Subject: unmanned aeroplane for our field stations

Hello,

We are an environmental research institute that watches coasts and forests from the air. We need a twin-boom, fixed-wing unmanned observation aeroplane. We will build 20 a year for our own stations and change instruments between campaigns with hand tools.

Take-off mass may not exceed 76 kg, with 10 kg of payload. The payload includes our camera, which looks straight down (0.9 kg, 138 mm deep, M4 fixings on 102 x 50 mm). It also includes our flat satellite antenna (1.3 kg, 340 mm across, 35 mm thick, M4 threads on a 180 mm square), which needs clear sky from 5 degrees above the horizon all round.

We want 8 hours at 90 to 100 km/h on pump petrol. Much of that is over water, so one engine failing must not bring it down. It has to hold height and fly home straight.

The strips are tarmac or rolled gravel, and short. Please keep the stall under 75 km/h at full mass, and allow for touching down at 2 m/s of sink. Gusts reach 4 g. Parked in summer sun, the skin gets to 55 °C and must stay smooth.

The hangar bay takes 6 m of span and 3.6 m of length. For the trailer, no piece may be longer than 2.7 m once it is taken apart.

Our workshop and regular suppliers machine, cast, weld, cut and bend metal, mould, form and print plastics and rubber, and do joinery, springs and electronics. None of them lays up composites.

Kind regards

# The design

**What the brief asks of the airframe**

- **Weight:** 76 kg is 746 N, or 2980 N at 4 g.
- **Stall:** 2.35 m² of wing carries 317 N/m². At 75 km/h (266 Pa) that needs a lift coefficient of 1.19, which this section with part-span flaps should reach.
- **Cruise:** I assume a lift-to-drag ratio of 12, so drag is 62 N. At 95 km/h that is 1.6 kW of thrust power, or 2.7 kW at the shaft with a 60% propeller. At 0.4 kg/kWh the engines burn about 1.1 kg/h.
- **Landing:** ½ × 76 × 2² = 152 J.

**Main choices**

| Question | Option | Result |
|---|---|---|
| Two engines | One on each wing | A 590 propeller beside a 300 fuselage sits at least 445 out. One engine out then yaws the aircraft with 62 N × 0.445 m = 28 N m. Rejected |
| | One pulling, one pushing, on the centreline | No yaw, and the booms leave room for the rear propeller. **Chosen** |
| Antenna | Inside the fuselage | 340 does not go into 300. Rejected |
| | Low on the wing | The rear propeller reaches z 840 and blocks more than 5° of sky aft. Rejected |
| | In a radome on two pylons | The antenna stands on z 894, above both propellers. **Chosen** |
| Wing skin | Thick plain sheet | A free field of 250 as flat as one of 70 needs 1.3 × 250/70 = 4.6 mm, about 26 kg of skins. Rejected |
| | 1.3 mm sheet on stringers | 2 × 2.35 m² × 1.3 mm × 1200 kg/m³ = 7.3 kg. **Chosen** |
| Main gear | Two separate legs | 710 N m a leg over bolts 46 apart puts 15 kN into plywood. Rejected |
| | One bow for both wheels | The two moments meet inside the bow. **Chosen** |

**Staying up on one engine**

Each engine is a bought 56 cc four-stroke of 4 kW at 7500 rpm, which is 5 N m, driving its propeller directly. Level flight needs 2.7 kW, so one engine has a third in hand before the drag of the stopped propeller. Each ignition has its own switch, fuse and relay. A separate ignition battery keeps both engines running if the main bus dies, but the servos die with it: a second supply for them has to be designed.

Only the front engine has a generator. Without it the 24 Ah battery lasts 24/8.7 = 2.8 h (ten servos at 0.4 A, 54 W of electronics, one ignition), and home can be 4 h away. The rear engine needs a generator too, or the battery must grow.

**A wing that comes apart**

The level centre section is 1232 wide. Each outer panel slides a 300 mm tongue into the spar's box.

The spar is a 20 × 50 × 2 box in 6061-T6, with a 3.42 mm strip of 7075 bonded above and below. At 4 g each half carries 1490 N at 1.10 m beyond the wing bolts, or 1640 N m. Through the bolt holes the section has 171,000 mm⁴, so the box sees 1,640,000 × 25/171,000 = 240 MPa against a yield of 276. The wing's own weight relieves this further. The spar must also bear 1.5 times this load, 2460 N m, without breaking. The box then yields and carries about 740 N m, and the strips take the other 1720 N m at 1,720,000/(53.7 × 78.7) = 407 MPa against 503.

**Booms that twist the centre section**

Each boom is a 50 × 1 tube. With 2.5 kg of boom and tail at 4 g plus 60 N of tail load, it sees about 175 N m at the socket, where a 5.5 mm screw hole leaves 1650 mm³: 175,000/1650 = 106 MPa.

This load also twists the wing between the spar and the rear beam, which are 160 apart. I estimate that the closed skins take over half of the twist. That leaves about 600 N on each end of the rear beam, and 138 MPa at its bolt holes. The share must be proved by loading a finished section.

**Landing on a bow**

The bow is 7075, 15.88 thick and 70 wide at the middle. For 2000 N a wheel, taken to the inner bolts, the moment is 2000 × 355 = 710 N m. The drilled section has 2387 mm³, so the stress is 297 MPa against 503.

At that force I estimate 68 J in the bow and 37 J in the springs. Dampers, bump rubbers and tyres take the rest. Each trailing arm straddles its leg, and two plates on the leg hold the damper's top between them, so the pivot and both damper pins are held at both ends.

**Moving the surfaces**

All ten servos are the same bought unit, rated 3.2 N m with a 25 mm arm. The loads are at 100 km/h (473 Pa) with an assumed hinge coefficient of 0.4. The available torque is at neutral.

| Axis | Needed | Available |
|---|---|---|
| Aileron, flap | 1.2 N m | at least 4.6 N m (eye 36 from the hinge) |
| Elevator | 1.2 N m | 3.1 N m |
| Rudder | 0.7 N m | 3.2 N m |
| Nose steering, standing | about 4.4 N m | 4 N m at stall |

The nose wheel trails 73 mm behind its stem, so it steers only while rolling. Turning it at a standstill takes a stronger servo or less trail; the institute has to be asked whether it needs that.

**Petrol, balance and wiring in one fuselage**

Two 8.9 l tanks stand ahead of and behind the gear and camera bay. Their mean position is y 1267, close to the estimated empty centre of gravity at y 1292. The aft tank fills last and empties first. At full payload the 6.7 kg of fuel thus lies at y 958 and, with 7.8 kg at y 1192, brings the centre of gravity to y 1252; the elevator's reserve there has to be worked out.

Wires run in two lanes beside the fore tank's way out. The wing's leads plug in under the saddle hatch, and the tail's plugs mate as the booms slide in. Fuel hoses pass through a header tank to both carburettors.

**Materials and processes at 20 a year**

Without lay-up, large shells are vacuum formed, each in a shape that draws off its tool. Frames are cut flat from drawings and need no tooling.

| Pieces | Material | Process |
|---|---|---|
| Fuselage halves, forward and belly hatches | PET, which petrol may reach | vacuum formed, trimmed |
| Cowls | PP, for petrol and warmth | vacuum formed, routed |
| Wing, tail and radome skins | PC, 1.3 and 1.6 mm | vacuum formed |
| Frames, decks, ribs | plywood, 4 to 12 mm | laser cut |
| Stringers, longerons, hinge spars | spruce | sawn |
| Flaps, ailerons, elevator, rudders | cedar | sawn to section, drilled |
| Centre spar, rear beam, booms | aluminium 6061-T6 | sawn stock, drilled |
| Spar webs, joiners, gear rails | aluminium 7075-T6 | cut plate, drilled |
| Main bow | aluminium 7075-T6 | plasma cut, rolled soft, solution treated, aged |
| Trailing arms; hubs | aluminium 7075-T6; 6061-T6 | milled; turned |
| Boom sockets, winglets, blisters | PA12 | sintered |
| Pylons, saddle hatch, servo trays | ASA | printed |
| Tanks | HDPE | rotation moulded |

Engines, propellers, servos, dampers, tyres, brakes, batteries and avionics are bought.

**Building it and getting back in**

1. Slide frames and decks along the longerons, then bond the fuselage halves round them.
2. Fit the gear, tanks, trays and power units.
3. Bolt on the centre section with four M8 screws, then the tail and the outer panels.
4. Add the pylons and radome, the upper hatches, then the camera from below and the belly hatches.

The fore tank leaves through the forward hatch once the two trays, both batteries and the regulator are out. The aft tank lifts out only with the wing off.

**Check against the brief**

| Target | Verdict |
|---|---|
| 76 kg with 10 kg payload | Met only with part fuel. Full tanks (13.2 kg) and the remaining 7.8 kg of payload leave 55 kg, so I budgeted 54 kg empty. The estimate, camera and antenna included, is about 61.5 kg, to be weighed |
| 8 h at 90 to 100 km/h | Missed at full payload: 6.7 kg of fuel lasts about 6 h. A lighter payload buys the rest, but the brief wants both. With half an hour in reserve that takes 8.5 × 1.1 = 9.4 kg of fuel, so 2.7 kg, plus whatever flatter skins and the missing power supplies add, must come off the empty aircraft, behind the main wheels first to keep the nose down; which pieces can spare it has to be worked out, and the burn measured |
| Hold height and course on one engine | To be tested; 2.7 of 4 kW on paper. Current for 4 h home without the front engine: missed |
| Stall under 75 km/h | To be tested |
| 4 g | Spar holds on paper; boom path and bonded joints to be tested |
| 2 m/s of sink | Bow holds at 2000 N; energy split to be tested |
| Tarmac or rolled gravel | To be tested: wheels of 100 and 140 mm, front propeller 192 mm off the ground. Runs on a short strip: to be worked out once the institute gives its length |
| Skin smooth at 55 °C | Missed as drawn; cold to be tested. A 70 mm field with clamped edges, held only across its width, stays flat for π² × 1.3²/(3 × 70²)/0.00006 = 19 K, as PC grows by 0.000065 per K and wood by 0.000005; restraint along its length lowers that, to about 19/1.37 = 14 K if it is full (Poisson's ratio 0.37). The model still bonds at 30 °C, which leaves 25 K to bear. Bonding at 45 °C would leave 55 − 45 = 10 K, but edges that turn with the stringers bear only 14/4 = 3.5 K. Closer stringers or thicker skins have to be worked out, for tail and fuselage too; the pull that warmer bonding puts on them in the cold has to be tested |
| Antenna's sky from 5° | Met: the fins rise under 2° |
| Camera looks down | Met for its axis, plumb over a 44 mm port. Whether the port's edge, 12 mm below the lens, crops the picture depends on the angle of view, still to be asked |
| Changes with hand tools | Camera: met, four screws behind a hatch with four more. Antenna: to be tested, since its screws go in from under the bonded shelf and an angled key must reach them through the shelf's side windows. Other instruments: not shown; their tray lifts out only with the wing off, so a way in from below has to be drawn |
| Span 6 m, length 3.6 m | Met: 5.4 and 3.2 m |
| Longest piece 2.7 m | Met: 2.4 m, outer panel with its tongue |
| 20 a year | The processes suit it; the hours for one aircraft every 52/20 = 2.6 weeks aren't worked out yet |

Parked empty, only about 10% of the weight is on the nose wheel. From about 11° nose up the aircraft sits back on wear shoes under the fins, and the tail must be propped before the front engine comes off. That is also why the large battery sits in the nose. A forgotten prop would drop the tail on whoever works under it, so each aircraft needs a stand, which isn't in the model yet: a plywood trestle on screw feet, with a padded saddle under each boom and a latched clamp over it. The saddles are 1152 apart and 535 off the ground, at y 2300, clear behind the rear propeller. The stand stays latched on whenever the aircraft is parked or opened.

The model that follows doesn't have the lighter airframe, the flatter skins, the added power supplies, the way in to other instruments or the stand yet. Release waits for them, with the balance and strength sums done again; the first wing waits for a trial panel to be heated and chilled.

design.py (build123d, millimetres) builds the pieces and their assembly, and ends with product, the parts list, where each made piece names the folder of its shop programs. Its other words: bodies: what moves as one, the first standing still; joins: how the copies of a body hold; joints: a tree, each at 0 in the pose drawn; stops: copies that meet at the end of a range; loops: pins that close a linkage; rolls: how it runs on the floor; springs: their two ends; cables: drawn only; order: each copy with the way it comes from, and how far; show: about six seconds of the product at work; along: threaded on before the wire is fixed; bends: pressed aside as the other moves; yearly: how many are made in a year; spec: the ratings, loads, sizes and flows of such a product; drives: what moves each axis; tools: tool points with their payload; balances: it walks, flies, swims or balances. Part 1 of 7:

FILE: design.py
"""Twin-boom push-pull observation UAV. x runs to the left wing tip, y aft from the spinner's tip, z up from the runway."""
import math
from bisect import bisect
from collections import defaultdict
from functools import cache
from itertools import accumulate

from build123d import *


BOND = 0.15  # glue line
BUTT = 0.09  # half the glue line between two mouldings
SEAM = 0.4  # gap round a hatch, cowl or fairing
LAP = 12  # of a strip on each side of a bonded seam
PLY_THIN, PLY, PLY_THICK, PLY_HEAVY = 4, 6, 9, 12
PILOT = 2.2  # for a 2.9 tapping screw
PANEL_WASHERS = {3: (7, 0.5), 4: (9, 0.8), 5: (10, 1)}  # nylon, captive under the screws that bear on a shell

# Fuselage: y, half width, belly, back
HULL = [(140, 44, 446, 532), (146, 60, 434, 545), (160, 86, 417, 562), (200, 120, 393, 588), (270, 141, 372, 614), (362, 148, 357, 636),
        (550, 150, 341, 664), (800, 150, 329, 686), (1100, 150, 322, 687), (1400, 150, 317, 680), (1640, 150, 324, 667),
        (1795, 147, 358, 655), (1885, 143, 388, 649), (1955, 128, 420, 640), (1992, 100, 454, 622), (2010, 64, 486, 600), (2015, 46, 500, 590)]
HULL_FULLNESS, HULL_DRAFT, HULL_WALL = 2.5, 1.6, 2.3
COWL_FRONT, FRONT_SEAM, REAR_SEAM, COWL_REAR, COWL_SILL = 146, 362, 1795, 2010, 545
FRONT_OPENING, REAR_OPENING = (86, 188), (112, 1935)  # round the cylinders: half width, closed end
HATCH_FRONT, HATCH_REAR, HATCH_SILL, CORNER = 401, 805, 570, 10
SADDLE_FRONT, SADDLE_SILL, SADDLE_REAR, FAIRING_REAR = 963, 628, 1362, 1700
SADDLE_KNEE = (1075, 620)  # the seam clears the pylons' roots
SIDE_PANEL = (864, 556, 72, 60)  # y, z, length, height
MAGNET_D, DOOR_MAGNET, BOX_MAGNET, MAGNET_PITCH = 8, 1, 3, (52, 44)
VENT = [(1729, 528), (1820, 498), (1820, 560)]
COWL_SCREW_Z = {FRONT_SEAM: (566, 437), REAR_SEAM: (574, 450)}
SADDLE_SCREW_Z = (660, 674)
LATCH_Y, LATCH_DROP, LATCH_REACH, LATCH_PITCH = (485, 725), 14, 31, 12
LATCH_TAB, CATCH = (12, 22), (8, 11.6, 7)
TAB, BACKING_PLATE, TRAY_SHEET = (36, 10, 4.76), 7.94, 3.04
SWITCH_PITCH, SWITCH_Z, SWITCH_FLOOR, SWITCH_WELL = 20, SIDE_PANEL[1], 129, (66, 30)
FILLER_Y, FILLER_Z = (1305, 1345), 440  # on the right
AERIAL = (16, 845)
CAMERA_Y, CAMERA_PORT, SUMP_DRAIN = 1172, 44, (6, 8, 1400)  # the drain: across, x, y
HATCH_SCREW = (415, 578)  # y, z
# Covers on the belly: front, rear and upper edge; the same of the opening under them; height and stations of their screws
BELLY_HATCH = ((1324, 1640, 374), (1345, 1565, 348), 364, (1333, 1480, 1628))
CAMERA_HATCH = ((1106, 1228, 353), (1118, 1260, 336), 344, (1128, 1208))
KEEL, REAR_KEEL, SPINE = (445, 1106), (1583, 1725), (810, 955)  # the strips inside the fuselage's seam

# Frames by their front faces, and what lies between them
FRONT_FIREWALL, HATCH_FRAME, FORE_CRADLE, PYLON_FRAME, GEAR_FRAME, BAY_FRAME, AFT_CRADLE, REAR_FIREWALL = 396, 802, 912, 1108, 1271, 1421, 1575, 1727
FLOOR_Z, RAIL_Z, RAIL_WIDTH, LEDGE_Z, SHELF_Z = 450, 526, 36, 554, 455  # upper faces
TENON, FLOOR_TENON, RAIL_TENON, LEDGE_TENON, SHELF_TENON, GEAR_TENON, SADDLE_TENON, BED_TENON = 24, 60, 123, 120, 80, 38, 124, 24  # width, and each one's x
LONGERON, LONGERON_X, LONGERON_Z = 12, 137, 472
FRONT_LOOM, REAR_LOOM = (100, 578), (136, 505)  # x, z of the holes for leads and hoses
FRONT_GROMMET, REAR_GROMMET = (18, 14.5, 22, PLY_THICK), (11, 8.5, 15, PLY_THICK)  # hole, bore, flange, panel
GEAR_RAIL, GEAR_RAIL_DEPTHS = 9.53, (12, 18)  # at its ends and over the legs
TRAY_Y, TRAY_SIZE, TRAY_SCREWS = 695, (256, 200), (240, 160)
TANK_WIDTH, TANK_LENGTH, TANK_BOTTOM, TANK_TOP, TANK_BILGE, TANK_EDGE, TANK_WALL = 188, 288, 363, 548, 30, 20, 3  # 8.9 l
TANK_PAD, TANK_PAD_Z, TANK_LINER, TANK_NECK_Z, TANK_NECK, NECK_LENGTH, STOPPER_TUBES, CLUNK = (120, 50, 8), 412, 4, 510, 24, 12, 6, (18, 24)
TANK_MAT, TANK_STRAP, STRAP_PITCH = 5, 25, 190  # the straps squeeze the mat to a liner's thickness, and the tank squeezes its end pads to 6
# The tanks come out: the fore one lifts, and goes forward through two frames to the hatch; the aft one lifts out where the wing sits
FORE_SILL, AFT_SILL, TANK_WAY_TOP, FORE_LIFT, AFT_LIFT = 458, 452, 651, 100, 92
LOOM_WAY, LANE, LANE_PITCH, AERIAL_HOLE = (114, 564, 600), (101, 569), 4.5, (72, 356)  # beside the tank's way: outer edge, sill and top; x, z of the first lead in it
VENT_VALVE, VENT_VALVE_Z, VENT_PIPE, VENT_PIPE_X, BRAKE_LEAD_X, GEAR_HOLES_Y = (20, 34, 18), 662, (5, 0.5, 294, 372), -45, 80, 41
PAYLOAD_Y, PAYLOAD_DAMPERS, CAMERA_SCREWS = 1192, (180, 110), (102, 50)
AUTOPILOT_Y, AUTOPILOT_DAMPERS, AUTOPILOT_TRAY, AUTOPILOT_SCREWS = 1035, (50, 100), (230, 120), (216, 96)
BOARD, BOARD_SCREWS, BOARD_AT = (90, 130, 1.6), (80, 120), (-58, 695)
# Bought boxes: width, length, height, and x, y on their tray
BOXES = {"Main battery": ((70, 150, 124), (66, 487)), "Ignition battery": ((45, 100, 36), (-72, 462)), "Regulator": ((50, 80, 30), (-72, 570)),
         "Data modem": ((56, 96, 24), (42, 690)), "Control receiver": ((26, 50, 14), (94, 690)), "Positioning receiver": ((44, 56, 16), (-76, 1035))}
IGNITION, IGNITION_X, HEADER, HEADER_Z, LUG, STRAP = (36, 64, 24), -98, (84, 120, 68), 405, 7, (20, 1.5)

# Wing
WING_NOSE, WING_HEIGHT, INCIDENCE, DIHEDRAL = 1150, 600, 5, 1.8
ROOT_CHORD, TIP_CHORD, TIP_SWEEP = 540, 300, 120
CENTRE_HALF, PANEL_SPAN = 616, 1988
THICKNESS, CAMBER, BELLY_SLOPE, EDGE = 0.118, 0.032, 0.035, 1.4  # a flat-bottomed section
SKIN = 1.3
FLAP_CHORD = 80
PROBE_X, LUG_X = 858, 305
# Winglet: outward, up, bank, toe, leading edge, chord, share of the wing's thickness
WINGLET = [(0, 0, 0, 0, 0, 300, 1), (18, 0, 2, 0.2, 1, 299, 0.98), (36, 2, 14, 0.8, 5, 295, 0.9), (53, 8, 32, 1.7, 12, 288, 0.8), (67, 19, 52, 2.7, 24, 275, 0.7),
           (75, 34, 68, 3.5, 40, 256, 0.62), (79, 50, 76, 4, 58, 235, 0.6), (82, 66, 78, 4, 76, 214, 0.6), (84, 82, 78, 4, 95, 193, 0.6), (86, 98, 78, 4, 115, 171, 0.62),
           (88, 114, 78, 4, 136, 149, 0.65), (90, 130, 78, 4, 158, 126, 0.7), (92, 146, 78, 4, 181, 102, 0.75), (94, 162, 78, 4, 205, 77, 0.8),
           (95, 176, 78, 4, 226, 54, 0.85), (96, 188, 78, 4, 248, 28, 0.9)]
# Inside the wing, from the flat underside
SPAR_Y, SPAR_BOX, SPAR_CORE, BOX_CORNER = 190, (20, 50, 2), (40, 15, 45.7), 0.5  # stock 6061-T6 box section, as is the rear beam
FLANGE, FLANGE_WIDTHS, FLANGE_KNEE, FLANGE_END = 3.42, (32, 12), 100, 465  # a 7075 strip over and under the spar; with them it yields at 5.5 g of 76 kg
SPAR_Z = SKIN + FLANGE + 2 * BOND
BEAM_Y, BEAM_Z, BEAM_BOX, BEAM_BLOCK = 350, 5.5, (30, 30, 3), (40, 20, 23.7)
WING_BOLTS = [(70, SPAR_Y), (116, BEAM_Y)]
WEB, JOINER, TONGUE, TONGUE_PLAY = 6.35, 9.2, 300, 0.2  # the tongue is 15.55 x 45.6 in a bore of 16 x 46, and clears inside corners of 0.7
CAP, CAP_WIDTHS = 2.66, (8, 20)  # at its ends, and where the joiner ends
# The skins are bonded warm, at 30 C, with a flexible methacrylate
STRINGER, STRINGER_DEPTHS = 5, {1: 12, -1: 8}  # under the upper skin, and on the lower one
# An outer panel's: upper or lower skin, start, length, and shares of the chord; two lines are broken by a servo's doubler
STRINGERS = {"Stringer": (1, 7.5, 1236, (0.2, 0.72)), "Long stringer": (1, 7.5, 1956, (0.48, 0.6)), "Lower stringer": (-1, 7.5, 1236, (0.2,)), "Long lower stringer": (-1, 7.5, 1956, (0.44,)),
             "Middle stringer": (-1, 7.5, 1348, (0.555,)), "Tip stringer": (-1, 1454, 509, (0.555,)), "Root stringer": (-1, 7.5, 357, (0.69,)), "Flap stringer": (-1, 462, 784, (0.69,))}
CENTRE_STRINGERS = [(share, 1) for share in (0.2, 0.48, 0.6, 0.72, 0.825)] + [(share, -1) for share in (0.2, 0.44, 0.555, 0.69, 0.8)]
PACKER, NOSE_STRIP = (1.8, 8, 380), 0.75
JOINER_BOLTS, LOCK_BOLT_X = (50, 150, 250), 480
CENTRE_RIBS, RIB_TAIL = (138, 340), 500
DRAINS, DRAIN_Y = (240, 440, 590), 293
PANEL_RIBS = (4, 280, 580, PROBE_X, 1240, 1620, 1966)
DOWEL_Y, PLUG_Y, TAIL_LEAD_Y, LEAD_Z = 55, 115, 270, 30
PLUG_WINDOW, ROOT_SOCKET, ROOT_PLUG = (32, 14), (16, 12), 36
LEAD_HOLES, LEAD_HOLE_D, SOCKET_Y, SOCKET_LIFT, SOCKET_FLANGE = [(55, 160), (19, 228)], 13, 122, 15, 1.4  # the wing's and the tail's leads come up through the upper skin to sockets under the saddle hatch

# Control runs
ROD_LENGTH, SERVO_ARM, HORN_HEIGHT, LEVER = 70, 25, 17, 5
HORN_Y, HORN_BASE, HORN_PLATE = 24, (22, 26), 3.42
HORN_SCREWS = [(x - LEVER / 2, HORN_Y + y) for x in (-7, 7) for y in (-9, 9)]
SERVO_EARS = [(x, y) for x in (-5, 5) for y in (-34.85, 14.65)]  # standard servo, ears 49.5 x 10
SERVO_WINDOW, SERVO_SEAT, SERVO_LIFT = (20.6, 41, -10.1), -17, 10.3
TRAY_OPENING, TRAY_HOLES = (53, 64, -21.5, -10), [(x, y) for x in (-54, 11) for y in (-36, 16)]
HINGE_GAP, HINGE_SHANK, HINGE_REACH, SHROUD, HINGE_SPAR = 3, 4, 24, 1, 10
FLAP_HINGES, FLAP_HORN, FIXED_DIP, MOVING_DIP = (110, PANEL_SPAN / 4, PANEL_SPAN / 2 - 110), 440, 15, 22

# Booms and tail
BOOM_X, BOOM_D, BOOM_WALL, BOOM_FALL, BOOM_FRONT, BOOM_REAR = 576, 50, 1, 2.2, -180, 1032  # along the boom, from the socket's end
SOCKET_END, SOCKET_HEIGHT, SOCKET_D, FIN_START = 1722, 582, 57, 2610
POD = [(-290, 12), (-250, 20), (-210, 26), (-170, SOCKET_D / 2), (0, SOCKET_D / 2)]  # along the boom, radius
SLEEVE_LENGTH, SLEEVE_BORE, BOOM_SCREWS, FIN_SCREWS = 16, 36, (-118, -14), (906, 988)
DUCT_D, DUCT_Z, TAIL_PLUG, TAIL_SOCKET, KEY_FLAT, CLOCK_PIN = 16, -3, (18, 12), (22, 16), 1.5, (3, 10)  # the tail's leads
FIN_SOCKET_END, ROOT_RIB_FRONT, FIN_LIP, FIN_KEEL = 2790, -118, (632, 915, 9), (2795, 3090, 9)
HEEL_SHOE = ((3030, 3106), 6, 3, 5)  # from and to, half width, depth to wear, lap up the fin
FIN_TOP, RUDDER_HINGE, LENGTH = 951, 3110, 3200
# Fin, in sections that fan from the boom up to the tip: front y, z; rear y, z; half thickness in front and behind; fullness of nose and tail
FIN = [(2595, 576.6, 2595, 520.3, 56.2, 56.2, 1, 1), (2665, 574, 2665, 517.5, 56.4, 56.4, 1, 1), (2735, 577, 2770, 509, 59, 59, 1, 1),
       (2784, 602, 2875, 488, 34, 44, 1.3, 1.5), (2822, 638, 3010, 472, 23, 18, 2.4, 4), (2846, 668, 3150, 490, 24, 8, 3.4, 12),
       (2868, 705, 3165, 620, 26, 6, 4, 18), (2898, 775, 3165, 752, 22, 6, 4, 18), (2932, 855, 3165, 852, 18, 6.5, 4, 18),
       (2962, 915, 3165, 915, 15, 6.8, 4, 18), (2992, 942, 3165, 942, 12, 7.4, 4, 16), (3032, 957, 3165, 957, 10, 7.8, 4, 14)]
RUDDER_FOOT, RUDDER_RAKE, RUDDER_HALF, RUDDER_HINGES, RUDDER_HORN = 488, 15, 8.2, (550, 730, 900), 629
RUDDER_COVER, LAMP_Y = (3020, 612, 108, 104), 3062  # y, z, length, height
TAIL_NOSE, TAIL_HEIGHT, TAIL_INCIDENCE, TAIL_CHORD, TAIL_SLOPE, TAIL_HALF = 2880, 526, -1, 280, 0.08, 546  # the incidence leaves the elevator enough travel to flare with full flap
ELEVATOR_CHORD, ELEVATOR_HINGES, ELEVATOR_HORN = 75, (-460, -160, 160, 460), 22
TAIL_TUBE_Y, TAIL_TUBE, TAIL_RIBS, TAIL_SCREWS, TAIL_LEAD, TAIL_SPIGOT = 60, (20, 1), (100, 320), (34, 134), 100, 20
TAIL_STRINGER = (128, 52, 472)  # y, start and length, on each side of the servo's bay
TAIL_SCREW_SEAT, FIN_POST = 21, RUDDER_HINGE - HINGE_GAP - PLY_THICK

# Radome and pylons
RADOME_Y, RADOME_Z = 1083, 902
RADOME_HALF_WIDTH, RADOME_HALF_LENGTH, RADOME_CROWN, RADOME_DEPTH = 285, 350, 72, 121
CHIN_SEAM, LID_SEAM, RADOME_WALL = -286, 100, 1.6  # from the radome's middle
RADOME_SHELF_Z, RADOME_RIM_Z, ANTENNA_D, ANTENNA_SCREWS = -8, -5.7, 340, 180
# Pylon: z, front, rear, middle x, half thickness, fullness
PYLON = [(461, 1005, 1065, 146, 7, 3), (470, 974, 1094, 147, 9, 3.4), (490, 946, 1120, 147, 10, 3.6), (520, 928, 1132, 146, 12, 3.6), (552, 922, 1126, 143, 16, 3.2),
         (578, 938, 1112, 142, 20, 2.8), (602, 958, 1100, 145, 19, 2.4), (660, 966, 1100, 151, 15, 2.2), (720, 965, 1116, 154, 15, 2.2),
         (758, 958, 1156, 155, 19, 2.2), (788, 936, 1222, 156, 30, 2.2), (812, 904, 1266, 157, 44, 2.2), (850, 886, 1284, 158, 52, 2.2)]
PYLON_Y, PYLON_SCREWS, PYLON_SEAT, PYLON_DUCT_Z, PYLON_WALL = 1030, {552: 52, 498: 31}, 5, 602, 2.6

# Power units, from the face of the propeller's driver along the crankshaft
FRONT_DRIVER, FRONT_THRUST_Z, REAR_DRIVER, REAR_THRUST_Z, REAR_BLADE_ANGLE = 102, 487, 2030, 545, 33
PROPELLER_D, PROPELLER_HUB, PROPELLER_PITCH, PROPELLER_BOLTS = 590, 22, 254, 17  # 10 pilot, four M5 on a circle of 34
BLADE = [(16, 34, 20), (45, 36, 15), (85, 44, 10), (135, 50, 8), (190, 47, 6), (240, 38, 4.5), (275, 26, 3), (PROPELLER_D / 2, 10, 2)]  # radius, chord, thickness
SPINNER_D, BACKPLATE = 88, 6
CYLINDER_Y, EXHAUST_Z, CARBURETTOR, CARBURETTOR_SCREWS = 143, 124, (215, 165), [(9.5, 20), (-9.5, -20)]
BAFFLE, BAFFLE_Z, BAFFLE_SHEET, BAFFLE_SCREWS = (160, 100), 76, 1.52, (92, 62)
ENGINE_FLANGE, ENGINE_BOLTS, ISOLATOR_PITCH, ISOLATOR, MOUNT_PLATE, STATOR_BOLTS, STATOR_PILOT = 184, 76, 110, 20, 6.35, 37, (36, 3)
MOUNT_FACE = FRONT_FIREWALL - FRONT_DRIVER - ISOLATOR - MOUNT_PLATE
THROTTLE_X, THROTTLE_SCREWS, THROTTLE_TRAVEL, THROTTLE_ROD = 22, [(-18, 54), (-18, 86)], 75, 85
BRACKET, BRACKET_Z, BRACKET_FRONT, BRACKET_END = 3.42, (38, 102), 196, -29
EXHAUST_D, EXHAUST_RUN, EXHAUST_RADIUS, EXHAUST_BEND, EXHAUST_TAIL, EXHAUST_TILT = 18, 26, 42, 66, 70, 8
EXHAUST_PORT, EXHAUST_SCREWS, EXHAUST_FLANGE, GASKET, WRAP = 45, 16, 3.04, 0.8, 1.5

# Landing gear
NOSE_LEG_Y, NOSE_PIVOT_Z, NOSE_AXLE, NOSE_EYE, NOSE_TOP_EYE, NOSE_SWING = 427, 103, (73, -53), (33, 2), (33, 169), 28  # from the pivot
STRUT_D, STRUT_FOOT, STRUT_TOP, COLLAR = 24, 90, 266, 12
BLOCK_Z, BLOCK, BLOCK_SCREWS, ARM_Z = (372, 440), (50, 14), 34, 455.2
LEG_Y, LEG, LEG_TOP, LEG_FLAT, LEG_RADIUS, LEG_ROOT_WIDTH, LEG_FOOT_WIDTH, LEG_FOOT = 1274, 15.88, 336, 133, 168, 70, 32, 72
LEG_BOLTS, LEG_TOE, BEAM = [(x, y) for x in (20, 66) for y in (-21, 21)], 12, (300, 9.53)
MAIN_PIVOT_Z, MAIN_AXLE, MAIN_EYE, MAIN_TOP_EYE, MAIN_SWING = 87, (104, -17), (82, 12), (45, 119), 20
HORN_BOLTS, HORN_DOWEL = (26, 54), 40  # over the pivot
FORK, LINK = 30, 4.76
ARM_WIDTH, CLEVIS, ARM_WEB = 49.6, (27.6, 28), 4.5
MAIN_PIN, ARM_BUSH = 12, (14, 12, 20, 1)  # pivot and axle; a bush's outside, length, flange and the flange's thickness
BRAKE_D, BRAKE_SLEEVE, TORQUE_PIN = 62, 20.9, (6, 23)  # the magnet, its reach from the arm to the bearing, its pin and that pin's radius
BRAKE_DISC, BRAKE_GAP, BRAKE_PINS, BRAKE_PIN_LENGTH = (42, BRAKE_D, 3), 0.3, 35, 8  # the armature's bore, outside and thickness; its travel; the radius of its three pins
KEEPER, LEAD_CLIPS = (9.53, 7), (0.3, 0.7)  # thickness and wall; shares of a leg's bow
HUB_CORE, BEARING_SEAT = 20, 26.03  # over the nose wheel's two 6000 bearings, set in retaining compound
MAIN_BOSS, MAIN_BEARING, MAIN_SEAT = (40, 40), (12, 32, 10), 32.03  # across and long, over a main wheel's two 6201 bearings, likewise
NOSE_WHEEL, MAIN_WHEEL = (100, 26, 58, 7), (140, 30, 88, 15)  # tyre, width, rim, lightening holes
NOSE_HUB_HOLES, MAIN_HUB_HOLES, MAIN_DISH = 19, 30, (40, 14, 0.76)  # radii of the holes' circles; the dish's radius, the web between the two dishes, and their corners
# A landing at 76 kg and 2 m/s of sink is 152 J. At 2000 N on each main wheel the bow takes 68 J (290 MPa at its bolts), the springs 37 J, and oil, rubbers and tyres the rest
NOSE_SPRING, MAIN_SPRING = (27, 4.5, 68, 74, 7), (31, 4.5, 81, 87, 7)  # outside, wire, fitted and free length, coils
SPRING_SEAT, DAMPER_EYE, BUMP_RUBBER = 15, 20, (15, 18, 6)  # the rubber: across, long, and squeezed at the end of the stroke
STEM_FOOT, STEM_TOP, STRUT_PIN_Z, STEERING = 226, 467, 246, 30

BEAM_HALF = BOOM_X - DUCT_D / 2 - 5
BED_Z, BED_WIDTH, TANK_WAY, AUTOPILOT_Z = TANK_BOTTOM - TANK_LINER, TANK_WIDTH - 2 * TANK_BILGE, TANK_WIDTH + 2 * TANK_LINER, LEDGE_Z + PLY_THIN
TANK_BAY = PYLON_FRAME - HATCH_FRAME - PLY  # and as long from the bay frame to the rear firewall
GEAR_PLATE_Z, GEAR_RAIL_X = LEG_TOP + BEAM[1], LEG_BOLTS[-1][0]
LEG_X = LEG_FLAT + LEG_RADIUS + LEG / 2  # the plane of a main leg's foot, its arm and its damper
LEG_CENTRE_Z = LEG_TOP - LEG - LEG_RADIUS
BELLY_ANGLE = math.degrees(math.atan(BELLY_SLOPE))
HINGE_SWEEP = math.degrees(math.atan((ROOT_CHORD - TIP_CHORD - TIP_SWEEP) / PANEL_SPAN))
WING = Pos(0, WING_NOSE, WING_HEIGHT) * Rot(-INCIDENCE, 0, 0)  # the chord plane
FLAT = Pos(0, 0, -EDGE - BELLY_SLOPE * ROOT_CHORD) * Rot(BELLY_ANGLE, 0, 0)  # the flat underside, from the chord plane
KINK = Pos(CENTRE_HALF + 0.3, 0, 64) * Rot(0, -DIHEDRAL, 0) * Pos(0, 0, -64)  # an outer panel's underside, from the centre section's
PANEL = WING * FLAT * KINK * FLAT.inverse()
TAIL = Pos(0, TAIL_NOSE, TAIL_HEIGHT) * Rot(-TAIL_INCIDENCE, 0, 0)
BOOM = Pos(BOOM_X, SOCKET_END, SOCKET_HEIGHT) * Rot(-BOOM_FALL, 0, 0)
RADOME = Pos(0, RADOME_Y, RADOME_Z)
WINGLET_TURN = Rot(-7, 17, 1)  # a winglet's own frame: it leans in the printer's powder box
PYLON_TURN = Rot(0, 0, 45) * Pos(-150, -RADOME_Y, 0)  # a pylon's own frame: it stands across the printer's bed
UP, DOWN = (Align.CENTER, Align.CENTER, Align.MIN), (Align.CENTER, Align.CENTER, Align.MAX)
SPAR = WING * FLAT  # the centre section's underside
TO_LEFT, TO_RIGHT, TO_FRONT, TO_REAR, TO_GROUND = Rot(0, 90, 0), Rot(0, -90, 0), Rot(90, 0, 0), Rot(-90, 0, 0), Rot(180, 0, 0)  # turn +z that way


# ---------------------------------------------------------------- Surfaces

def between(rows, at):
    """The sizes at a place between two rows, on curves that never overshoot them."""
    def slope(i, c):
        a, b = ((rows[j + 1][c] - rows[j][c]) / (rows[j + 1][0] - rows[j][0]) for j in (max(i - 1, 0), min(i, len(rows) - 2)))
        return 2 * a * b / (a + b) if a * b > 0 else 0
    k = min(max(bisect([r[0] for r in rows], at) - 1, 0), len(rows) - 2)
    h = rows[k + 1][0] - rows[k][0]
    t = (at - rows[k][0]) / h
    return [(1 + 2 * t) * (1 - t) ** 2 * rows[k][c] + t * (1 - t) ** 2 * h * slope(k, c) + t * t * (3 - 2 * t) * rows[k + 1][c] + t * t * (t - 1) * h * slope(k + 1, c)
            for c in range(1, len(rows[0]))]


def spread(a, b, steps):
    return [a + (b - a) * k / steps for k in range(steps + 1)]


def oval(turn, fullness):
    """A point of a unit superellipse; turn runs from 0 at the top through 1 at the bottom to 2."""
    s, c = math.sin(math.pi * turn), math.cos(math.pi * turn)
    r = (abs(s) ** fullness + abs(c) ** fullness) ** (-1 / fullness)
    return r * s, r * c


def hull(y, turn):
    half, belly, back = between(HULL, y)
    across, up = oval(turn, HULL_FULLNESS)
    return Vector(half * across, y, (belly + back) / 2 + up * ((back - belly) / 2 - abs(half * across) * math.tan(math.radians(HULL_DRAFT))))


def fin(row, turn):
    ay, az, by, bz, front, rear, nose, tail = between([(k, *r) for k, r in enumerate(FIN)], row)
    s = (1 - math.cos(math.pi * turn)) / 2
    half = (front + (rear - front) * s) * math.sqrt(abs((1 - (1 - s) ** nose) * (1 - s ** tail)))
    return Vector(math.copysign(half, math.sin(math.pi * turn)), ay + (by - ay) * s, az + (bz - az) * s)


def pylon(z, turn, wall=0):
    front, rear, middle, half, fullness = between(PYLON, z)
    across, ahead = oval(turn, fullness)
    return Vector(middle + (half - wall) * across, (front + rear) / 2 - ahead * ((rear - front) / 2 - 3 * wall), z)


def radome(y, turn):
    share, up = math.sqrt(1 - (y / RADOME_HALF_LENGTH) ** 2), math.cos(math.pi * turn)
    return Vector(RADOME_HALF_WIDTH * share * math.sin(math.pi * turn), y, (RADOME_CROWN if up > -1e-9 else RADOME_DEPTH) * share * up)


def sunk(surface, station, turn, depth):
    """The point that lies depth under a surface, in the plane of its section."""
    point, step = surface(station, turn), 1e-3
    if not depth:
        return point
    top, side, bottom = (surface(station, t) for t in (0, 0.5, 1))
    axis = (side - top).cross(bottom - top).normalized()
    out = axis.cross(surface(station, turn + step) - surface(station, turn - step)).normalized()
    out *= math.copysign(1, out.dot(point - (top + bottom) / 2))
    onward = surface(station + step, turn) - surface(station - step, turn)
    return point - out * depth * math.hypot(1, onward.dot(out) / onward.dot(axis))


def ring(surface, station, depth=0, steps=20):
    halves = [[sunk(surface, station, t, depth) for t in spread(a, a + 1, steps)] for a in (0, 1)]
    return Wire([Edge.make_spline(points, parameters=list(range(steps + 1))) for points in halves])


@cache
def hull_body(front, rear, depth=0, steps=20):
    """The fuselage between two stations, or the room that lies depth under its skin."""
    fine = spread(front, rear, 400)
    run = [0, *accumulate((hull(b, 0.5) - hull(a, 0.5)).length for a, b in zip(fine, fine[1:]))]
    stations = [between(list(zip(run, fine)), s)[0] for s in spread(0, run[-1], steps if rear - front < 600 else 36)]
    return Solid.make_loft([ring(hull, y, depth) for y in stations])


def fin_inside(row, turn, depth):
    """The point that lies depth under the fin's surface; the first and last sections stay flat."""
    step, at = 1e-3, fin(row, turn)
    out = (fin(row, turn + step) - fin(row, turn - step)).cross(fin(row + step, turn) - fin(row - step, turn)).normalized()
    out *= math.copysign(1, out.dot(at - (fin(row, 0) + fin(row, 1)) / 2))
    return at - Vector(out.X, out.Y * (row > 0), out.Z * (row < len(FIN) - 1)) * depth


@cache
def fin_body(depth=0):
    return Solid.make_loft([ring(lambda row, turn: fin_inside(row, turn, depth), row, 0, 24) for row in spread(0, len(FIN) - 1, 3 * (len(FIN) - 1))])


def fin_flank(y, z):
    """Half the fin's thickness."""
    def across(row):
        front, rear = fin(row, 0), fin(row, 1)
        return (rear.Z - front.Z) * (y - front.Y) - (rear.Y - front.Y) * (z - front.Z)
    row = solve(across, 0, len(FIN) - 1)
    share = (Vector(0, y, z) - fin(row, 0)).length / (fin(row, 1) - fin(row, 0)).length
    return fin(row, math.acos(1 - 2 * min(share, 1)) / math.pi).X


def fin_room(y, z):
    """Half the room inside the fin."""
    half = fin_flank(y, z)
    return half - (SKIN + BOND) * math.hypot(1, (fin_flank(y + 0.1, z) - half) / 0.1, (fin_flank(y, z + 0.1) - half) / 0.1)


def pylon_body(foot, top, depth=0):
    fine = spread(foot, top, 200)
    run = [0, *accumulate((pylon(b, 1) - pylon(a, 1)).length for a, b in zip(fine, fine[1:]))]
    return Solid.make_loft([ring(lambda z, turn: pylon(z, turn, depth), between(list(zip(run, fine)), s)[0], 0, 24) for s in spread(0, run[-1], 26)])


def radome_body(height, depth=0):
    """The ellipsoid of the crown or of the pan, about the middle of the seam."""
    sizes = [size - depth for size in (RADOME_HALF_WIDTH, RADOME_HALF_LENGTH, height)]
    return Solid.make_sphere(1).transform_geometry(Matrix([[0, -sizes[0], 0, 0], [sizes[1], 0, 0, 0], [0, 0, sizes[2], 0]]))


def wing_top(y, chord):
    """Height of the upper surface over the chord; at the hinge line it is the same for every chord."""
    def plain(y, chord):
        u = y / chord
        half = 5 * THICKNESS * (0.2969 * u ** 0.5 - 0.126 * u - 0.3516 * u ** 2 + 0.2843 * u ** 3 - 0.1036 * u ** 4)
        return chord * (half + CAMBER * 4.6 * u * (1 - u) * (1 - 0.3 * u)) + EDGE * u
    if chord < TIP_CHORD:
        return wing_top(y * TIP_CHORD / chord, TIP_CHORD) * chord / TIP_CHORD + EDGE * y / chord * (1 - chord / TIP_CHORD)
    hinge = chord - FLAP_CHORD
    lift = plain(ROOT_CHORD - FLAP_CHORD, ROOT_CHORD) - plain(hinge, chord)
    return plain(y, chord) + lift * ((y / hinge) ** 2 if y < hinge else (chord - y) / FLAP_CHORD)


def flat_flank(y, chord, slope, nose):
    """A flank that is flat behind its round nose."""
    return (EDGE + slope * (chord - y)) * math.sqrt(1 - max(1 - y / (nose * chord), 0) ** 2)


def wing_foil(chord, share=1):
    return lambda y: share * wing_top(y, chord), lambda y: -flat_flank(y, chord, BELLY_SLOPE * share, 0.2)


def tail_foil():
    return lambda y: flat_flank(y, TAIL_CHORD, TAIL_SLOPE, 0.3), lambda y: -flat_flank(y, TAIL_CHORD, TAIL_SLOPE, 0.3)


def flank_points(height, end, depth, steps=28):
    """(y, z) along one flank from the nose to end, depth under the surface."""
    points = [(depth, 0)]
    for y in (end * t ** 2.4 for t in spread(0, 1, steps)[1:]):
        slope = (height(y) - height(y * 0.999)) / (y * 0.001)
        inward = depth * math.copysign(1, height(y)) / math.hypot(1, slope)
        points.append((y + inward * slope, height(y) - inward))
    return points[:-1] + [(end, points[-1][1] + slope * (end - points[-1][0]))]


def foil_wire(foil, end, depth=0, smooth=False):
    """A section in the plane x = 0, cut square at end: arcs and lines, or one spline a flank."""
    return flanks_wire([[Vector(0, y, z) for y, z in flank_points(height, end, depth)] for height in foil], smooth)


def flanks_wire(flanks, smooth=False):
    edges = []
    for points in flanks:
        if smooth:
            edges.append(Edge.make_spline(points, parameters=list(range(len(points)))))
            continue
        for a, b, c in zip(points[::2], points[1::2], points[2::2]):
            if (b - a).cross(points[-1] - a).length / (points[-1] - a).length < 0.003:
                edges.append(Edge.make_line(a, points[-1]))
                break
            edges.append(Edge.make_three_point_arc(a, b, c))
    return Wire([*edges, Edge.make_line(flanks[0][-1], flanks[1][-1])])


def panel_at(x):
    """Leading edge and chord of an outer panel."""
    return TIP_SWEEP * x / PANEL_SPAN, ROOT_CHORD + (TIP_CHORD - ROOT_CHORD) * x / PANEL_SPAN


def straight_body(foil, end, x0, x1, depth=0):
    return Solid.extrude(Face(Pos(x0, 0, 0) * foil_wire(foil, end, depth)), (x1 - x0, 0, 0))


@cache
def centre_body(depth=0, past=0):
    return straight_body(wing_foil(ROOT_CHORD), ROOT_CHORD + bool(past), -CENTRE_HALF - past, CENTRE_HALF + past, depth)


@cache
def panel_body(depth=0, past=0):
    (root, inner), (tip, outer) = panel_at(0), panel_at(PANEL_SPAN)
    ends = [Pos(x, nose, 0) * foil_wire(wing_foil(chord), chord, depth) for x, nose, chord in ((-past, root, inner), (PANEL_SPAN + past, tip, outer))]
    return Solid.make_loft(ends, ruled=True)


def panel_section(x, depth):
    """The room in an outer panel at x, up to the flap."""
    ends = [[[Vector(0, nose + y, z) for y, z in flank_points(height, chord, depth)[:-2]] for height in wing_foil(chord)] for nose, chord in (panel_at(0), panel_at(PANEL_SPAN))]
    return Face(flanks_wire([[a + (b - a) * x / PANEL_SPAN for a, b in zip(*flank)] for flank in zip(*ends)]))


@cache
def tail_body(depth=0, past=0):
    return straight_body(tail_foil(), TAIL_CHORD - 20, -TAIL_HALF - past, TAIL_HALF + past, depth)


def core_wire(foil, chord, depth):
    """The room in a printed foil, from just behind its nose to two thirds of its chord."""
    flanks = [[Vector(0, y, height(y) - math.copysign(depth, height(y))) for y in spread(0.05 * chord, 0.66 * chord, 8)] for height in foil]
    return Wire([*map(Edge.make_spline, flanks), *(Edge.make_line(flanks[0][k], flanks[1][k]) for k in (0, -1))])


def winglet_body(rows, depth=0):
    def section(foil, chord):
        return core_wire(foil, chord, depth) if depth else foil_wire(foil, chord, 0, True)
    return Solid.make_loft([Pos(x, nose, z) * Rot(0, -bank, 0) * Rot(toe, 0, 0) * section(wing_foil(chord, share), chord) for x, z, bank, toe, nose, chord, share in rows])


def block(x0, x1, y0, y1, z0, z1):
    return Solid.make_box(x1 - x0, y1 - y0, z1 - z0, Plane((x0, y0, z0)))


def point(at, *local):
    return (at * Pos(*local)).position


def way(at, *local):
    return point(at, *local) - at.position


def solve(rising, low, high):
    """Where a rising function passes zero."""
    for _ in range(30):
        low, high = ((low + high) / 2, high) if rising((low + high) / 2) < 0 else (low, (low + high) / 2)
    return low


def turn_at(y, z, depth=0):
    return solve(lambda turn: z - sunk(hull, y, turn, depth).Z, 0.01, 0.99)


def hull_half(y, *heights):
    """Half the room inside the fuselage."""
    depth = HULL_WALL + BOND
    return min(sunk(hull, y, turn_at(y, z, depth), depth).X for z in heights)


def resting(surface, station, turn, depth, length, width):
    """Where a flat face of that size lies on a surface, or under its wall if depth is given: z outward, y along the stations."""
    middle = sunk(surface, station, turn, depth)
    onward, around = ((sunk(surface, station + a, turn + b, depth) - middle) / (a + b) for a, b in ((0.01, 0), (0, 1e-4)))
    frame = Plane(middle, onward, onward.cross(around))

    def over(a, b, u=station, v=turn):
        for _ in range(4):
            miss = Vector(a, b) - frame.to_local_coords(sunk(surface, u, v, depth))
            step = miss.Y / around.dot(frame.y_dir)
            u, v = u + (miss.X - step * around.dot(frame.x_dir)) / onward.length, v + step
        return sunk(surface, u, v, depth)
    grid = {(i, j): over(i * length / 2, j * width / 2) for i in (-1, 0, 1) for j in (-1, 0, 1)}
    along = (grid[1, 0] - grid[-1, 0]).normalized()
    out = along.cross(grid[0, 1] - grid[0, -1]).normalized()
    out *= math.copysign(1, out.dot(grid[0, 0] - surface(station, turn + 1)))
    heights = [(p - grid[0, 0]).dot(out) for p in grid.values()]
    return Location(Plane(grid[0, 0] + out * (min(heights) - 0.02 if depth else max(heights) + 0.03), along.cross(out), out))


def behind(at, y, turn, length, width):
    """A flat face of that size inside the fuselage, on the axis of at."""
    return at * Pos(0, 0, point(at.inverse(), *resting(hull, y, turn, HULL_WALL, length, width).position).Z)


def head_over(surface, station, turn, at, head):
    """A screw's head on a surface, on the axis of at."""
    reach, out = head / 2 / (surface(station, turn + 1e-3) - surface(station, turn)).length * 1e-3, way(at, 0, 0, 1)
    rim = [surface(station + head / 2 * math.cos(a), turn + reach * math.sin(a)) for a in spread(0, 2 * math.pi, 8)] + [surface(station, turn)]
    return at * Pos(0, 0, max((p - at.position).dot(out) for p in rim) + 0.03)


def tab_and_screw(seam, z, side):
    """A fixing tab under a seam of the fuselage, and its screw on that side of it."""
    turn = turn_at(seam, z)
    tab = resting(hull, seam, turn, HULL_WALL, *TAB[:2]) * Rot(0, 0, 90 - 90 * side)
    return tab, head_over(hull, point(tab, 0, TAB[0] / 4, 0).Y, turn, tab * Pos(0, TAB[0] / 4, 0), PANEL_WASHERS[4][0])


def mirrored(at):
    """The place on the other side, for a piece that is symmetric about its own x = 0, or its mirror image."""
    (x, y, z), a, n = at.position, way(at, 1, 0, 0), way(at, 0, 0, 1)
    return Location(Plane((-x, y, z), (a.X, -a.Y, -a.Z), (-n.X, n.Y, n.Z)))


def both(places):
    return [*places, *map(mirrored, places)]


def corners(width, length):
    return [(x * width / 2, y * length / 2) for x in (-1, 1) for y in (-1, 1)]


# ---------------------------------------------------------------- Features

def drill(d, depth, places, above=0):
    """Holes in the part that is being built, down each place's z."""
    with Locations(*(at * Pos(0, 0, above) for at in places)):
        Cylinder(d / 2, depth + above, align=DOWN, mode=Mode.SUBTRACT)


def holes(d, spots):
    """Holes in the sketch that is being drawn."""
    with Locations(*spots):
        Circle(d / 2, mode=Mode.SUBTRACT)


def window(width, height, radius, spots):
    with Locations(*spots):
        RectangleRounded(width, height, radius, mode=Mode.SUBTRACT)


def rounded_outline(points, radius, only=None):
    """A polygon with round corners, facing +z."""
    with BuildSketch() as outline:
        area = sum(a[0] * b[1] - a[1] * b[0] for a, b in zip(points, [*points[1:], points[0]]))
        Polygon(*(points if area > 0 else points[::-1]), align=None)
        if radius:
            fillet([v for v in outline.vertices() if only is None or any(math.dist((v.X, v.Y), points[k]) < 1e-3 for k in only)], radius)
    return outline.sketch


def lobes(*circles):
    """The outline that wraps circles (x, y, radius), given anticlockwise."""
    lines = []
    for (x, y, r), (u, v, s) in zip(circles, [*circles[1:], circles[0]]):
        out = math.atan2(v - y, u - x) - math.acos((r - s) / math.hypot(u - x, v - y))
        lines.append((Vector(x + r * math.cos(out), y + r * math.sin(out)), Vector(u + s * math.cos(out), v + s * math.sin(out))))
    arcs = [Edge.make_tangent_arc(b, b - a, c) for (a, b), (c, _) in zip(lines, [*lines[1:], lines[0]])]
    return Face(Wire([*(Edge.make_line(*line) for line in lines), *arcs]))


def flatted(d):
    """A round section that is keyed by a flat on its -y side."""
    with BuildSketch() as section:
        Circle(d / 2)
        with Locations((0, KEY_FLAT - d)):
            Rectangle(d, d, mode=Mode.SUBTRACT)
    return section.sketch


def turned(profile):
    """A solid of revolution about z from (radius, z)."""
    with BuildPart() as part:
        with BuildSketch(Plane.XZ):
            add(rounded_outline(profile, 0))
        revolve(axis=Axis.Z)
    return part.part


def other_hand(part, plane=Plane.YZ):
    with BuildPart() as image:
        mirror(part, plane)
    return image.part


# ---------------------------------------------------------------- Fuselage shells

def wing_point(y, z):
    """(y, z) of the aircraft, from the chord plane."""
    return tuple(point(WING, 0, y, z))[1:]


def hatch_outline(gap=0):
    return rounded_outline([(HATCH_FRONT - gap, HATCH_SILL - gap), (HATCH_REAR + gap, HATCH_SILL - gap), (HATCH_REAR + gap, 720), (HATCH_FRONT - gap, 720)], CORNER + gap)


def side_panel_outline(gap=0):
    y, z, length, height = SIDE_PANEL
    return rounded_outline([(y + a, z + b) for a, b in (corners(length + 2 * gap, height + 2 * gap)[k] for k in (0, 2, 3, 1))], CORNER + gap)


def fuselage_cutouts(left):
    """Seen from the side: hatch, wing saddle, gear recess, cooling vent, the two bays in the belly and, on the left, the switch panel."""
    below, knee = wing_foil(ROOT_CHORD)[1], (SADDLE_KNEE[0], SADDLE_KNEE[1] - SEAM)
    seat = [wing_point(-1.2, 0), wing_point(0.5, -7.5), wing_point(22, below(22) - 2.2), wing_point(62, below(62) - 1.4), wing_point(110, below(110) - 0.7)]
    tail = (FAIRING_REAR + SEAM, wing_point(ROOT_CHORD + 16, below(ROOT_CHORD + 16) - 0.7)[1])
    saddle = rounded_outline([(SADDLE_FRONT - SEAM, 720), (SADDLE_FRONT - SEAM, SADDLE_SILL - SEAM), knee, *seat, tail, (tail[0], 720)], CORNER, (0, 1, 2, 4, 5, 6, 7, 8, 9))
    half, top = LEG_ROOT_WIDTH / 2 + CORNER, LEG_TOP + BEAM[1] + 0.3
    recess = rounded_outline([(LEG_Y - half, 290), (LEG_Y + half, 290), (LEG_Y + half, top), (LEG_Y - half, top)], CORNER)
    bays = [rounded_outline([(front, 290), (rear, 290), (rear, sill), (front, sill)], CORNER) for _, (front, rear, sill), *_ in (CAMERA_HATCH, BELLY_HATCH)]
    return [hatch_outline(SEAM), saddle, recess, rounded_outline(VENT, CORNER), *bays] + [side_panel_outline(SEAM)] * left


@cache
def cowl_fixings(seam):
    return [tab_and_screw(seam, z, 1 if seam == REAR_SEAM else -1) for z in COWL_SCREW_Z[seam]]


@cache
def saddle_fixings():
    """On the left: under the saddle hatch's front and rear edges."""
    return list(map(tab_and_screw, (SADDLE_FRONT, SADDLE_REAR), SADDLE_SCREW_Z, (1, -1)))


@cache
def cover_fixings(cover):
    """On the left: the tabs behind a belly cover's screws, each pointing to the cover's middle, and the screws on the cover."""
    *_, z, stations = cover
    sides = [1 if y > stations[0] else -1 for y in stations]
    fixings = [tab_and_screw(y - side * TAB[0] / 4, z, side) for y, side in zip(stations, sides)]
    return [(tab, screw * Pos(0, 0, BUTT + SKIN)) for tab, screw in fixings]


@cache
def hatch_screw():
    """On the left, in the hatch's front corner; x runs down the skin."""
    return resting(hull, HATCH_SCREW[0], turn_at(*HATCH_SCREW), 0, 9, 9)


@cache
def latch_fixings(y):
    """On the left: latch and catch on the skin, the tab behind the latch, and the head of the catch's screw inside; y points up."""
    def catch_at(turn):
        return resting(hull, point(latch, 0, LATCH_REACH - CATCH[1] / 2, 0).Y, turn, 0, *CATCH[:2]) * Rot(0, 0, 90)
    low = turn_at(y, HATCH_SILL - LATCH_DROP)
    latch = resting(hull, y, low, 0, *LATCH_TAB) * Rot(0, 0, 90)
    catch = catch_at(solve(lambda turn: LATCH_REACH - point(latch.inverse() * catch_at(turn), 0, CATCH[1] / 2, CATCH[2]).Y, low - 0.15, low))
    return latch, catch, behind(latch, y, low, *LATCH_TAB), catch * Pos(0, 0, -HULL_WALL - 0.1) * TO_GROUND


@cache
def pylon_fixings():
    """On the left, for each row of screws: the place on the skin midway between them."""
    return {z: resting(hull, PYLON_Y, turn_at(PYLON_Y, z), 0, 100, 10) for z in PYLON_SCREWS}


def pylon_duct():
    return resting(hull, PYLON_Y, turn_at(PYLON_Y, PYLON_DUCT_Z), 0, 10, 10)


def aerial_seat():
    x, y = AERIAL
    return resting(hull, y, solve(lambda turn: x - hull(y, turn).X, 0.6, 1), 0, 9, 9)


def panel_magnets():
    y, z, *_ = SIDE_PANEL
    return [resting(hull, y + a, turn_at(y + a, z + b), 0, 6, 6) for a, b in corners(*MAGNET_PITCH)]


def fillers():
    """As if on the left: each fuel valve on the skin, and its nut inside."""
    seats = {y: resting(hull, y, turn_at(y, FILLER_Z), 0, 14, 14) for y in FILLER_Y}
    return [(at, behind(at, y, turn_at(y, FILLER_Z), 15, 15) * TO_GROUND) for y, at in seats.items()]


def on_keel(y):
    return Pos(0, y, hull(y, 1).Z) * TO_GROUND


def fuselage_holes(left):
    """Diameter and places, on the left half's skin."""
    return [(3.4, [latch_fixings(y)[0] * Pos(0, a * LATCH_PITCH / 2, 0) for y in LATCH_Y for a in (-1, 1)]),
            (5.5, [at * Pos(0, a * PYLON_SCREWS[z], 0) for z, at in pylon_fixings().items() for a in (-1, 1)]), (12, [pylon_duct()]), (6.2, [aerial_seat()] * left),
            (10.2, [at for at, _ in fillers() if not left]), (4.5, [screw for cover in (CAMERA_HATCH, BELLY_HATCH) for _, screw in cover_fixings(cover)]), (22, [on_keel(NOSE_LEG_Y)])]


def fuselage_half(left):
    with BuildPart() as half:
        add(hull_body(FRONT_SEAM - 20, REAR_SEAM + 20))
        add(hull_body(FRONT_SEAM - 24, REAR_SEAM + 24, HULL_WALL), mode=Mode.SUBTRACT)
        add(block(BUTT, 200, FRONT_SEAM + SEAM, REAR_SEAM - SEAM, 300, 720), mode=Mode.INTERSECT)
        extrude([Plane.YZ * face for outline in fuselage_cutouts(left) for face in outline.faces()], amount=200, dir=(1, 0, 0), mode=Mode.SUBTRACT)
        for d, places in fuselage_holes(left):
            if places:
                drill(d, 9, places, 4)
    return half.part


def make_fuselage_left():
    return fuselage_half(True)


def make_fuselage_right():
    return other_hand(fuselage_half(False))


def top_shell(front, rear, outline):
    """The part of the fuselage's skin that lies within an outline, seen from the side."""
    with BuildPart() as shell:
        add(hull_body(front - 10, rear + 10))
        add(hull_body(front - 14, rear + 14, HULL_WALL), mode=Mode.SUBTRACT)
        extrude(Plane.YZ * outline, amount=200, both=True, mode=Mode.INTERSECT)
    return shell.part


def make_hatch():
    with BuildPart() as hatch:
        add(top_shell(HATCH_FRONT, HATCH_REAR, hatch_outline()))
        drill(3.4, 8, both([latch_fixings(y)[1] for y in LATCH_Y]), 3)
        drill(4.5, 8, both([hatch_screw()]), 3)
    return hatch.part


@cache
def make_hatch_lug_left():
    """Bonded inside the fuselage, it stands up behind the hatch's front corner."""
    with BuildPart() as lug:
        add(hatch_screw() * block(-7, 32, -7, 7, -13, 0))
        add(hull_body(HATCH_FRONT - 20, HATCH_FRONT + 50, HULL_WALL + BOND), mode=Mode.INTERSECT)
        drill(5, 14, [hatch_screw()])
    return lug.part


def make_hatch_lug_right():
    return other_hand(make_hatch_lug_left())


def hull_sheet(depth, front, rear, half, low, high):
    """A thin sheet that follows the fuselage, with its outside at that depth under the skin's."""
    with BuildPart() as sheet:
        add(hull_body(front - 10, rear + 10, depth))
        add(hull_body(front - 14, rear + 14, depth + SKIN), mode=Mode.SUBTRACT)
        add(block(-half, half, front, rear, low, high), mode=Mode.INTERSECT)
    return sheet.part


def belly_cover(cover):
    front, rear, edge = cover[0]
    with BuildPart() as lid:
        add(hull_sheet(-BUTT - SKIN, front, rear, 200, 290, edge))
        drill(4.5, 6, both([screw for _, screw in cover_fixings(cover)]), 3)
    return lid.part


def sump_drain():
    _, x, y = SUMP_DRAIN
    return Pos(x, 0, 0) * on_keel(y)


def make_belly_hatch():
    """Under the header tank, at the fuselage's lowest point, where what is spilt drains off."""
    with BuildPart() as lid:
        add(belly_cover(BELLY_HATCH))
        drill(SUMP_DRAIN[0], 9, [sump_drain()], 4)
    return lid.part


def make_camera_hatch():
    with BuildPart() as lid:
        add(belly_cover(CAMERA_HATCH))
        drill(CAMERA_PORT, 9, [on_keel(CAMERA_Y)], 4)
    return lid.part

def make_keel_strip():
    return hull_sheet(HULL_WALL + BOND, *KEEL, LAP, 300, 400)


def make_rear_keel_strip():
    return hull_sheet(HULL_WALL + BOND, *REAR_KEEL, LAP, 300, 400)


def make_spine_strip():
    return hull_sheet(HULL_WALL + BOND, *SPINE, LAP, 600, 700)


def over_wing(outline, gap):
    """What lies above the wing of an outline seen from the side."""
    section = Plane.YZ.to_local_coords(WING * Face(foil_wire(wing_foil(ROOT_CHORD), ROOT_CHORD + 1, -gap)))
    return (outline - section).faces().sort_by(SortBy.AREA)[-1]


def saddle_outline():
    rear = SADDLE_REAR - SEAM / 2
    return over_wing(rounded_outline([(SADDLE_FRONT, 720), (SADDLE_FRONT, SADDLE_SILL), SADDLE_KNEE, wing_point(-1, 0.5), wing_point(60, 2), (rear, 600), (rear, 720)], CORNER, (1, 2)), 0.6)


def fairing_outline():
    front, foot = SADDLE_REAR + SEAM / 2, wing_point(ROOT_CHORD + 14, 2)[1]
    return over_wing(rounded_outline([(front, 720), (front, 600), wing_point(ROOT_CHORD - 30, 2), (FAIRING_REAR, foot), (FAIRING_REAR, 720)], CORNER, (3,)), BOND)


def key_ways():
    """Through the wing fairing, to the rear wing bolts."""
    return both([SPAR * Pos(*WING_BOLTS[1], 110)])


def make_saddle_hatch():
    with BuildPart() as hatch:
        add(top_shell(SADDLE_FRONT, SADDLE_REAR, saddle_outline()))
        drill(4.5, 8, both([screw for _, screw in saddle_fixings()]), 3)
    return hatch.part


def make_wing_fairing():
    """Bonded to the wing only, so that it takes no load when the wing bends."""
    with BuildPart() as fairing:
        add(top_shell(SADDLE_REAR, FAIRING_REAR, fairing_outline()))
        drill(15, 70, key_ways())
    return fairing.part


def cowl_opening(nose, seam, opening):
    """Seen from above."""
    (half, closed), open_end = opening, seam - math.copysign(30, nose - seam)
    return rounded_outline([(-half, closed), (half, closed), (half, open_end), (-half, open_end)], 22, (0, 1))


def cowl_room(nose, seam):
    way = math.copysign(1, nose - seam)
    return hull_body(*sorted((nose + 2 * way, seam - 10 * way)), HULL_WALL, 32)


def cowl_mouth(nose, seam):
    """Round the crankshaft, so wide that its edge is blunt."""
    return Face(ring(hull, nose - math.copysign(1.2, nose - seam), HULL_WALL))


def cowl(nose, seam, opening):
    front, rear = sorted((nose, seam + math.copysign(SEAM, nose - seam)))
    outline, mouth = cowl_opening(nose, seam, opening), cowl_mouth(nose, seam)
    with BuildPart() as shell:
        add(hull_body(front, rear, 0, 32))
        add(cowl_room(nose, seam), mode=Mode.SUBTRACT)
        add(Solid.extrude(Pos(0, -4, 0) * mouth, (0, 8, 0)), mode=Mode.SUBTRACT)
        with BuildSketch(Plane.XY.offset(COWL_SILL)):
            add(outline)
        extrude(amount=140, mode=Mode.SUBTRACT)
        drill(4.5, 8, both([screw for _, screw in cowl_fixings(seam)]), 3)
    return shell.part


def make_front_cowl():
    return cowl(COWL_FRONT, FRONT_SEAM, FRONT_OPENING)


def make_rear_cowl():
    return cowl(COWL_REAR, REAR_SEAM, REAR_OPENING)


def make_side_panel():
    """It sticks on four magnets."""
    y, z, length, height = SIDE_PANEL
    with BuildPart() as panel:
        add(top_shell(y - length / 2, y + length / 2, side_panel_outline()))
        add(block(0, 200, 0, 2000, 0, 800), mode=Mode.INTERSECT)
        drill(MAGNET_D + 0.2, 3, [at * Pos(0, 0, DOOR_MAGNET - HULL_WALL) for at in panel_magnets()])
        drill(12, 20, [Pos(156, y, z - height / 2 - 3) * TO_LEFT])  # for a fingernail
    return panel.part


def switch_places():
    return [Pos(SWITCH_FLOOR, SIDE_PANEL[0] + k * SWITCH_PITCH, SWITCH_Z) * TO_LEFT for k in (-1, 0, 1)]


def make_switch_box():
    y, z, length, height = SIDE_PANEL
    with BuildPart() as box:
        add(block(SWITCH_FLOOR - 3, 160, y - length / 2 - 8, y + length / 2 + 8, z - height / 2 - 6, z + height / 2 + 6))
        add(hull_body(y - 60, y + 60, HULL_WALL + BOND), mode=Mode.INTERSECT)
        with BuildSketch(Plane.YZ.offset(SWITCH_FLOOR)):
            with Locations((y, z)):
                RectangleRounded(*SWITCH_WELL, 5)
        extrude(amount=40, mode=Mode.SUBTRACT)
        drill(6.4, 5, switch_places(), 1)
        drill(MAGNET_D + 0.2, HULL_WALL + 0.2 + BOX_MAGNET, panel_magnets())
    return box.part


# ---------------------------------------------------------------- Radome and pylons

def radome_shell(height, front, rear):
    """The crown (height above 0) or the pan between two stations."""
    with BuildPart() as shell:
        add(radome_body(abs(height)))
        add(radome_body(abs(height), RADOME_WALL), mode=Mode.SUBTRACT)
        add(block(-300, 300, front, rear, *sorted((math.copysign(BUTT, height), 2 * height))), mode=Mode.INTERSECT)
    return shell.part


@cache
def chin_screws():
    return both([resting(radome, CHIN_SEAM - 8, 0.85, 0, 9, 9)])


def radome_ducts():
    """Where the antenna's cables come up from the pylons."""
    return both([resting(radome, PYLON_Y - RADOME_Y, 0.815, 0, 10, 10)])


def make_radome_lid():
    return radome_shell(RADOME_CROWN, -360, LID_SEAM - SEAM)


def make_radome_tail():
    return radome_shell(RADOME_CROWN, LID_SEAM + SEAM, 360)


def make_radome_chin():
    with BuildPart() as chin:
        add(radome_shell(-RADOME_DEPTH, -360, CHIN_SEAM - SEAM))
        drill(4.5, 6, chin_screws(), 3)
    return chin.part
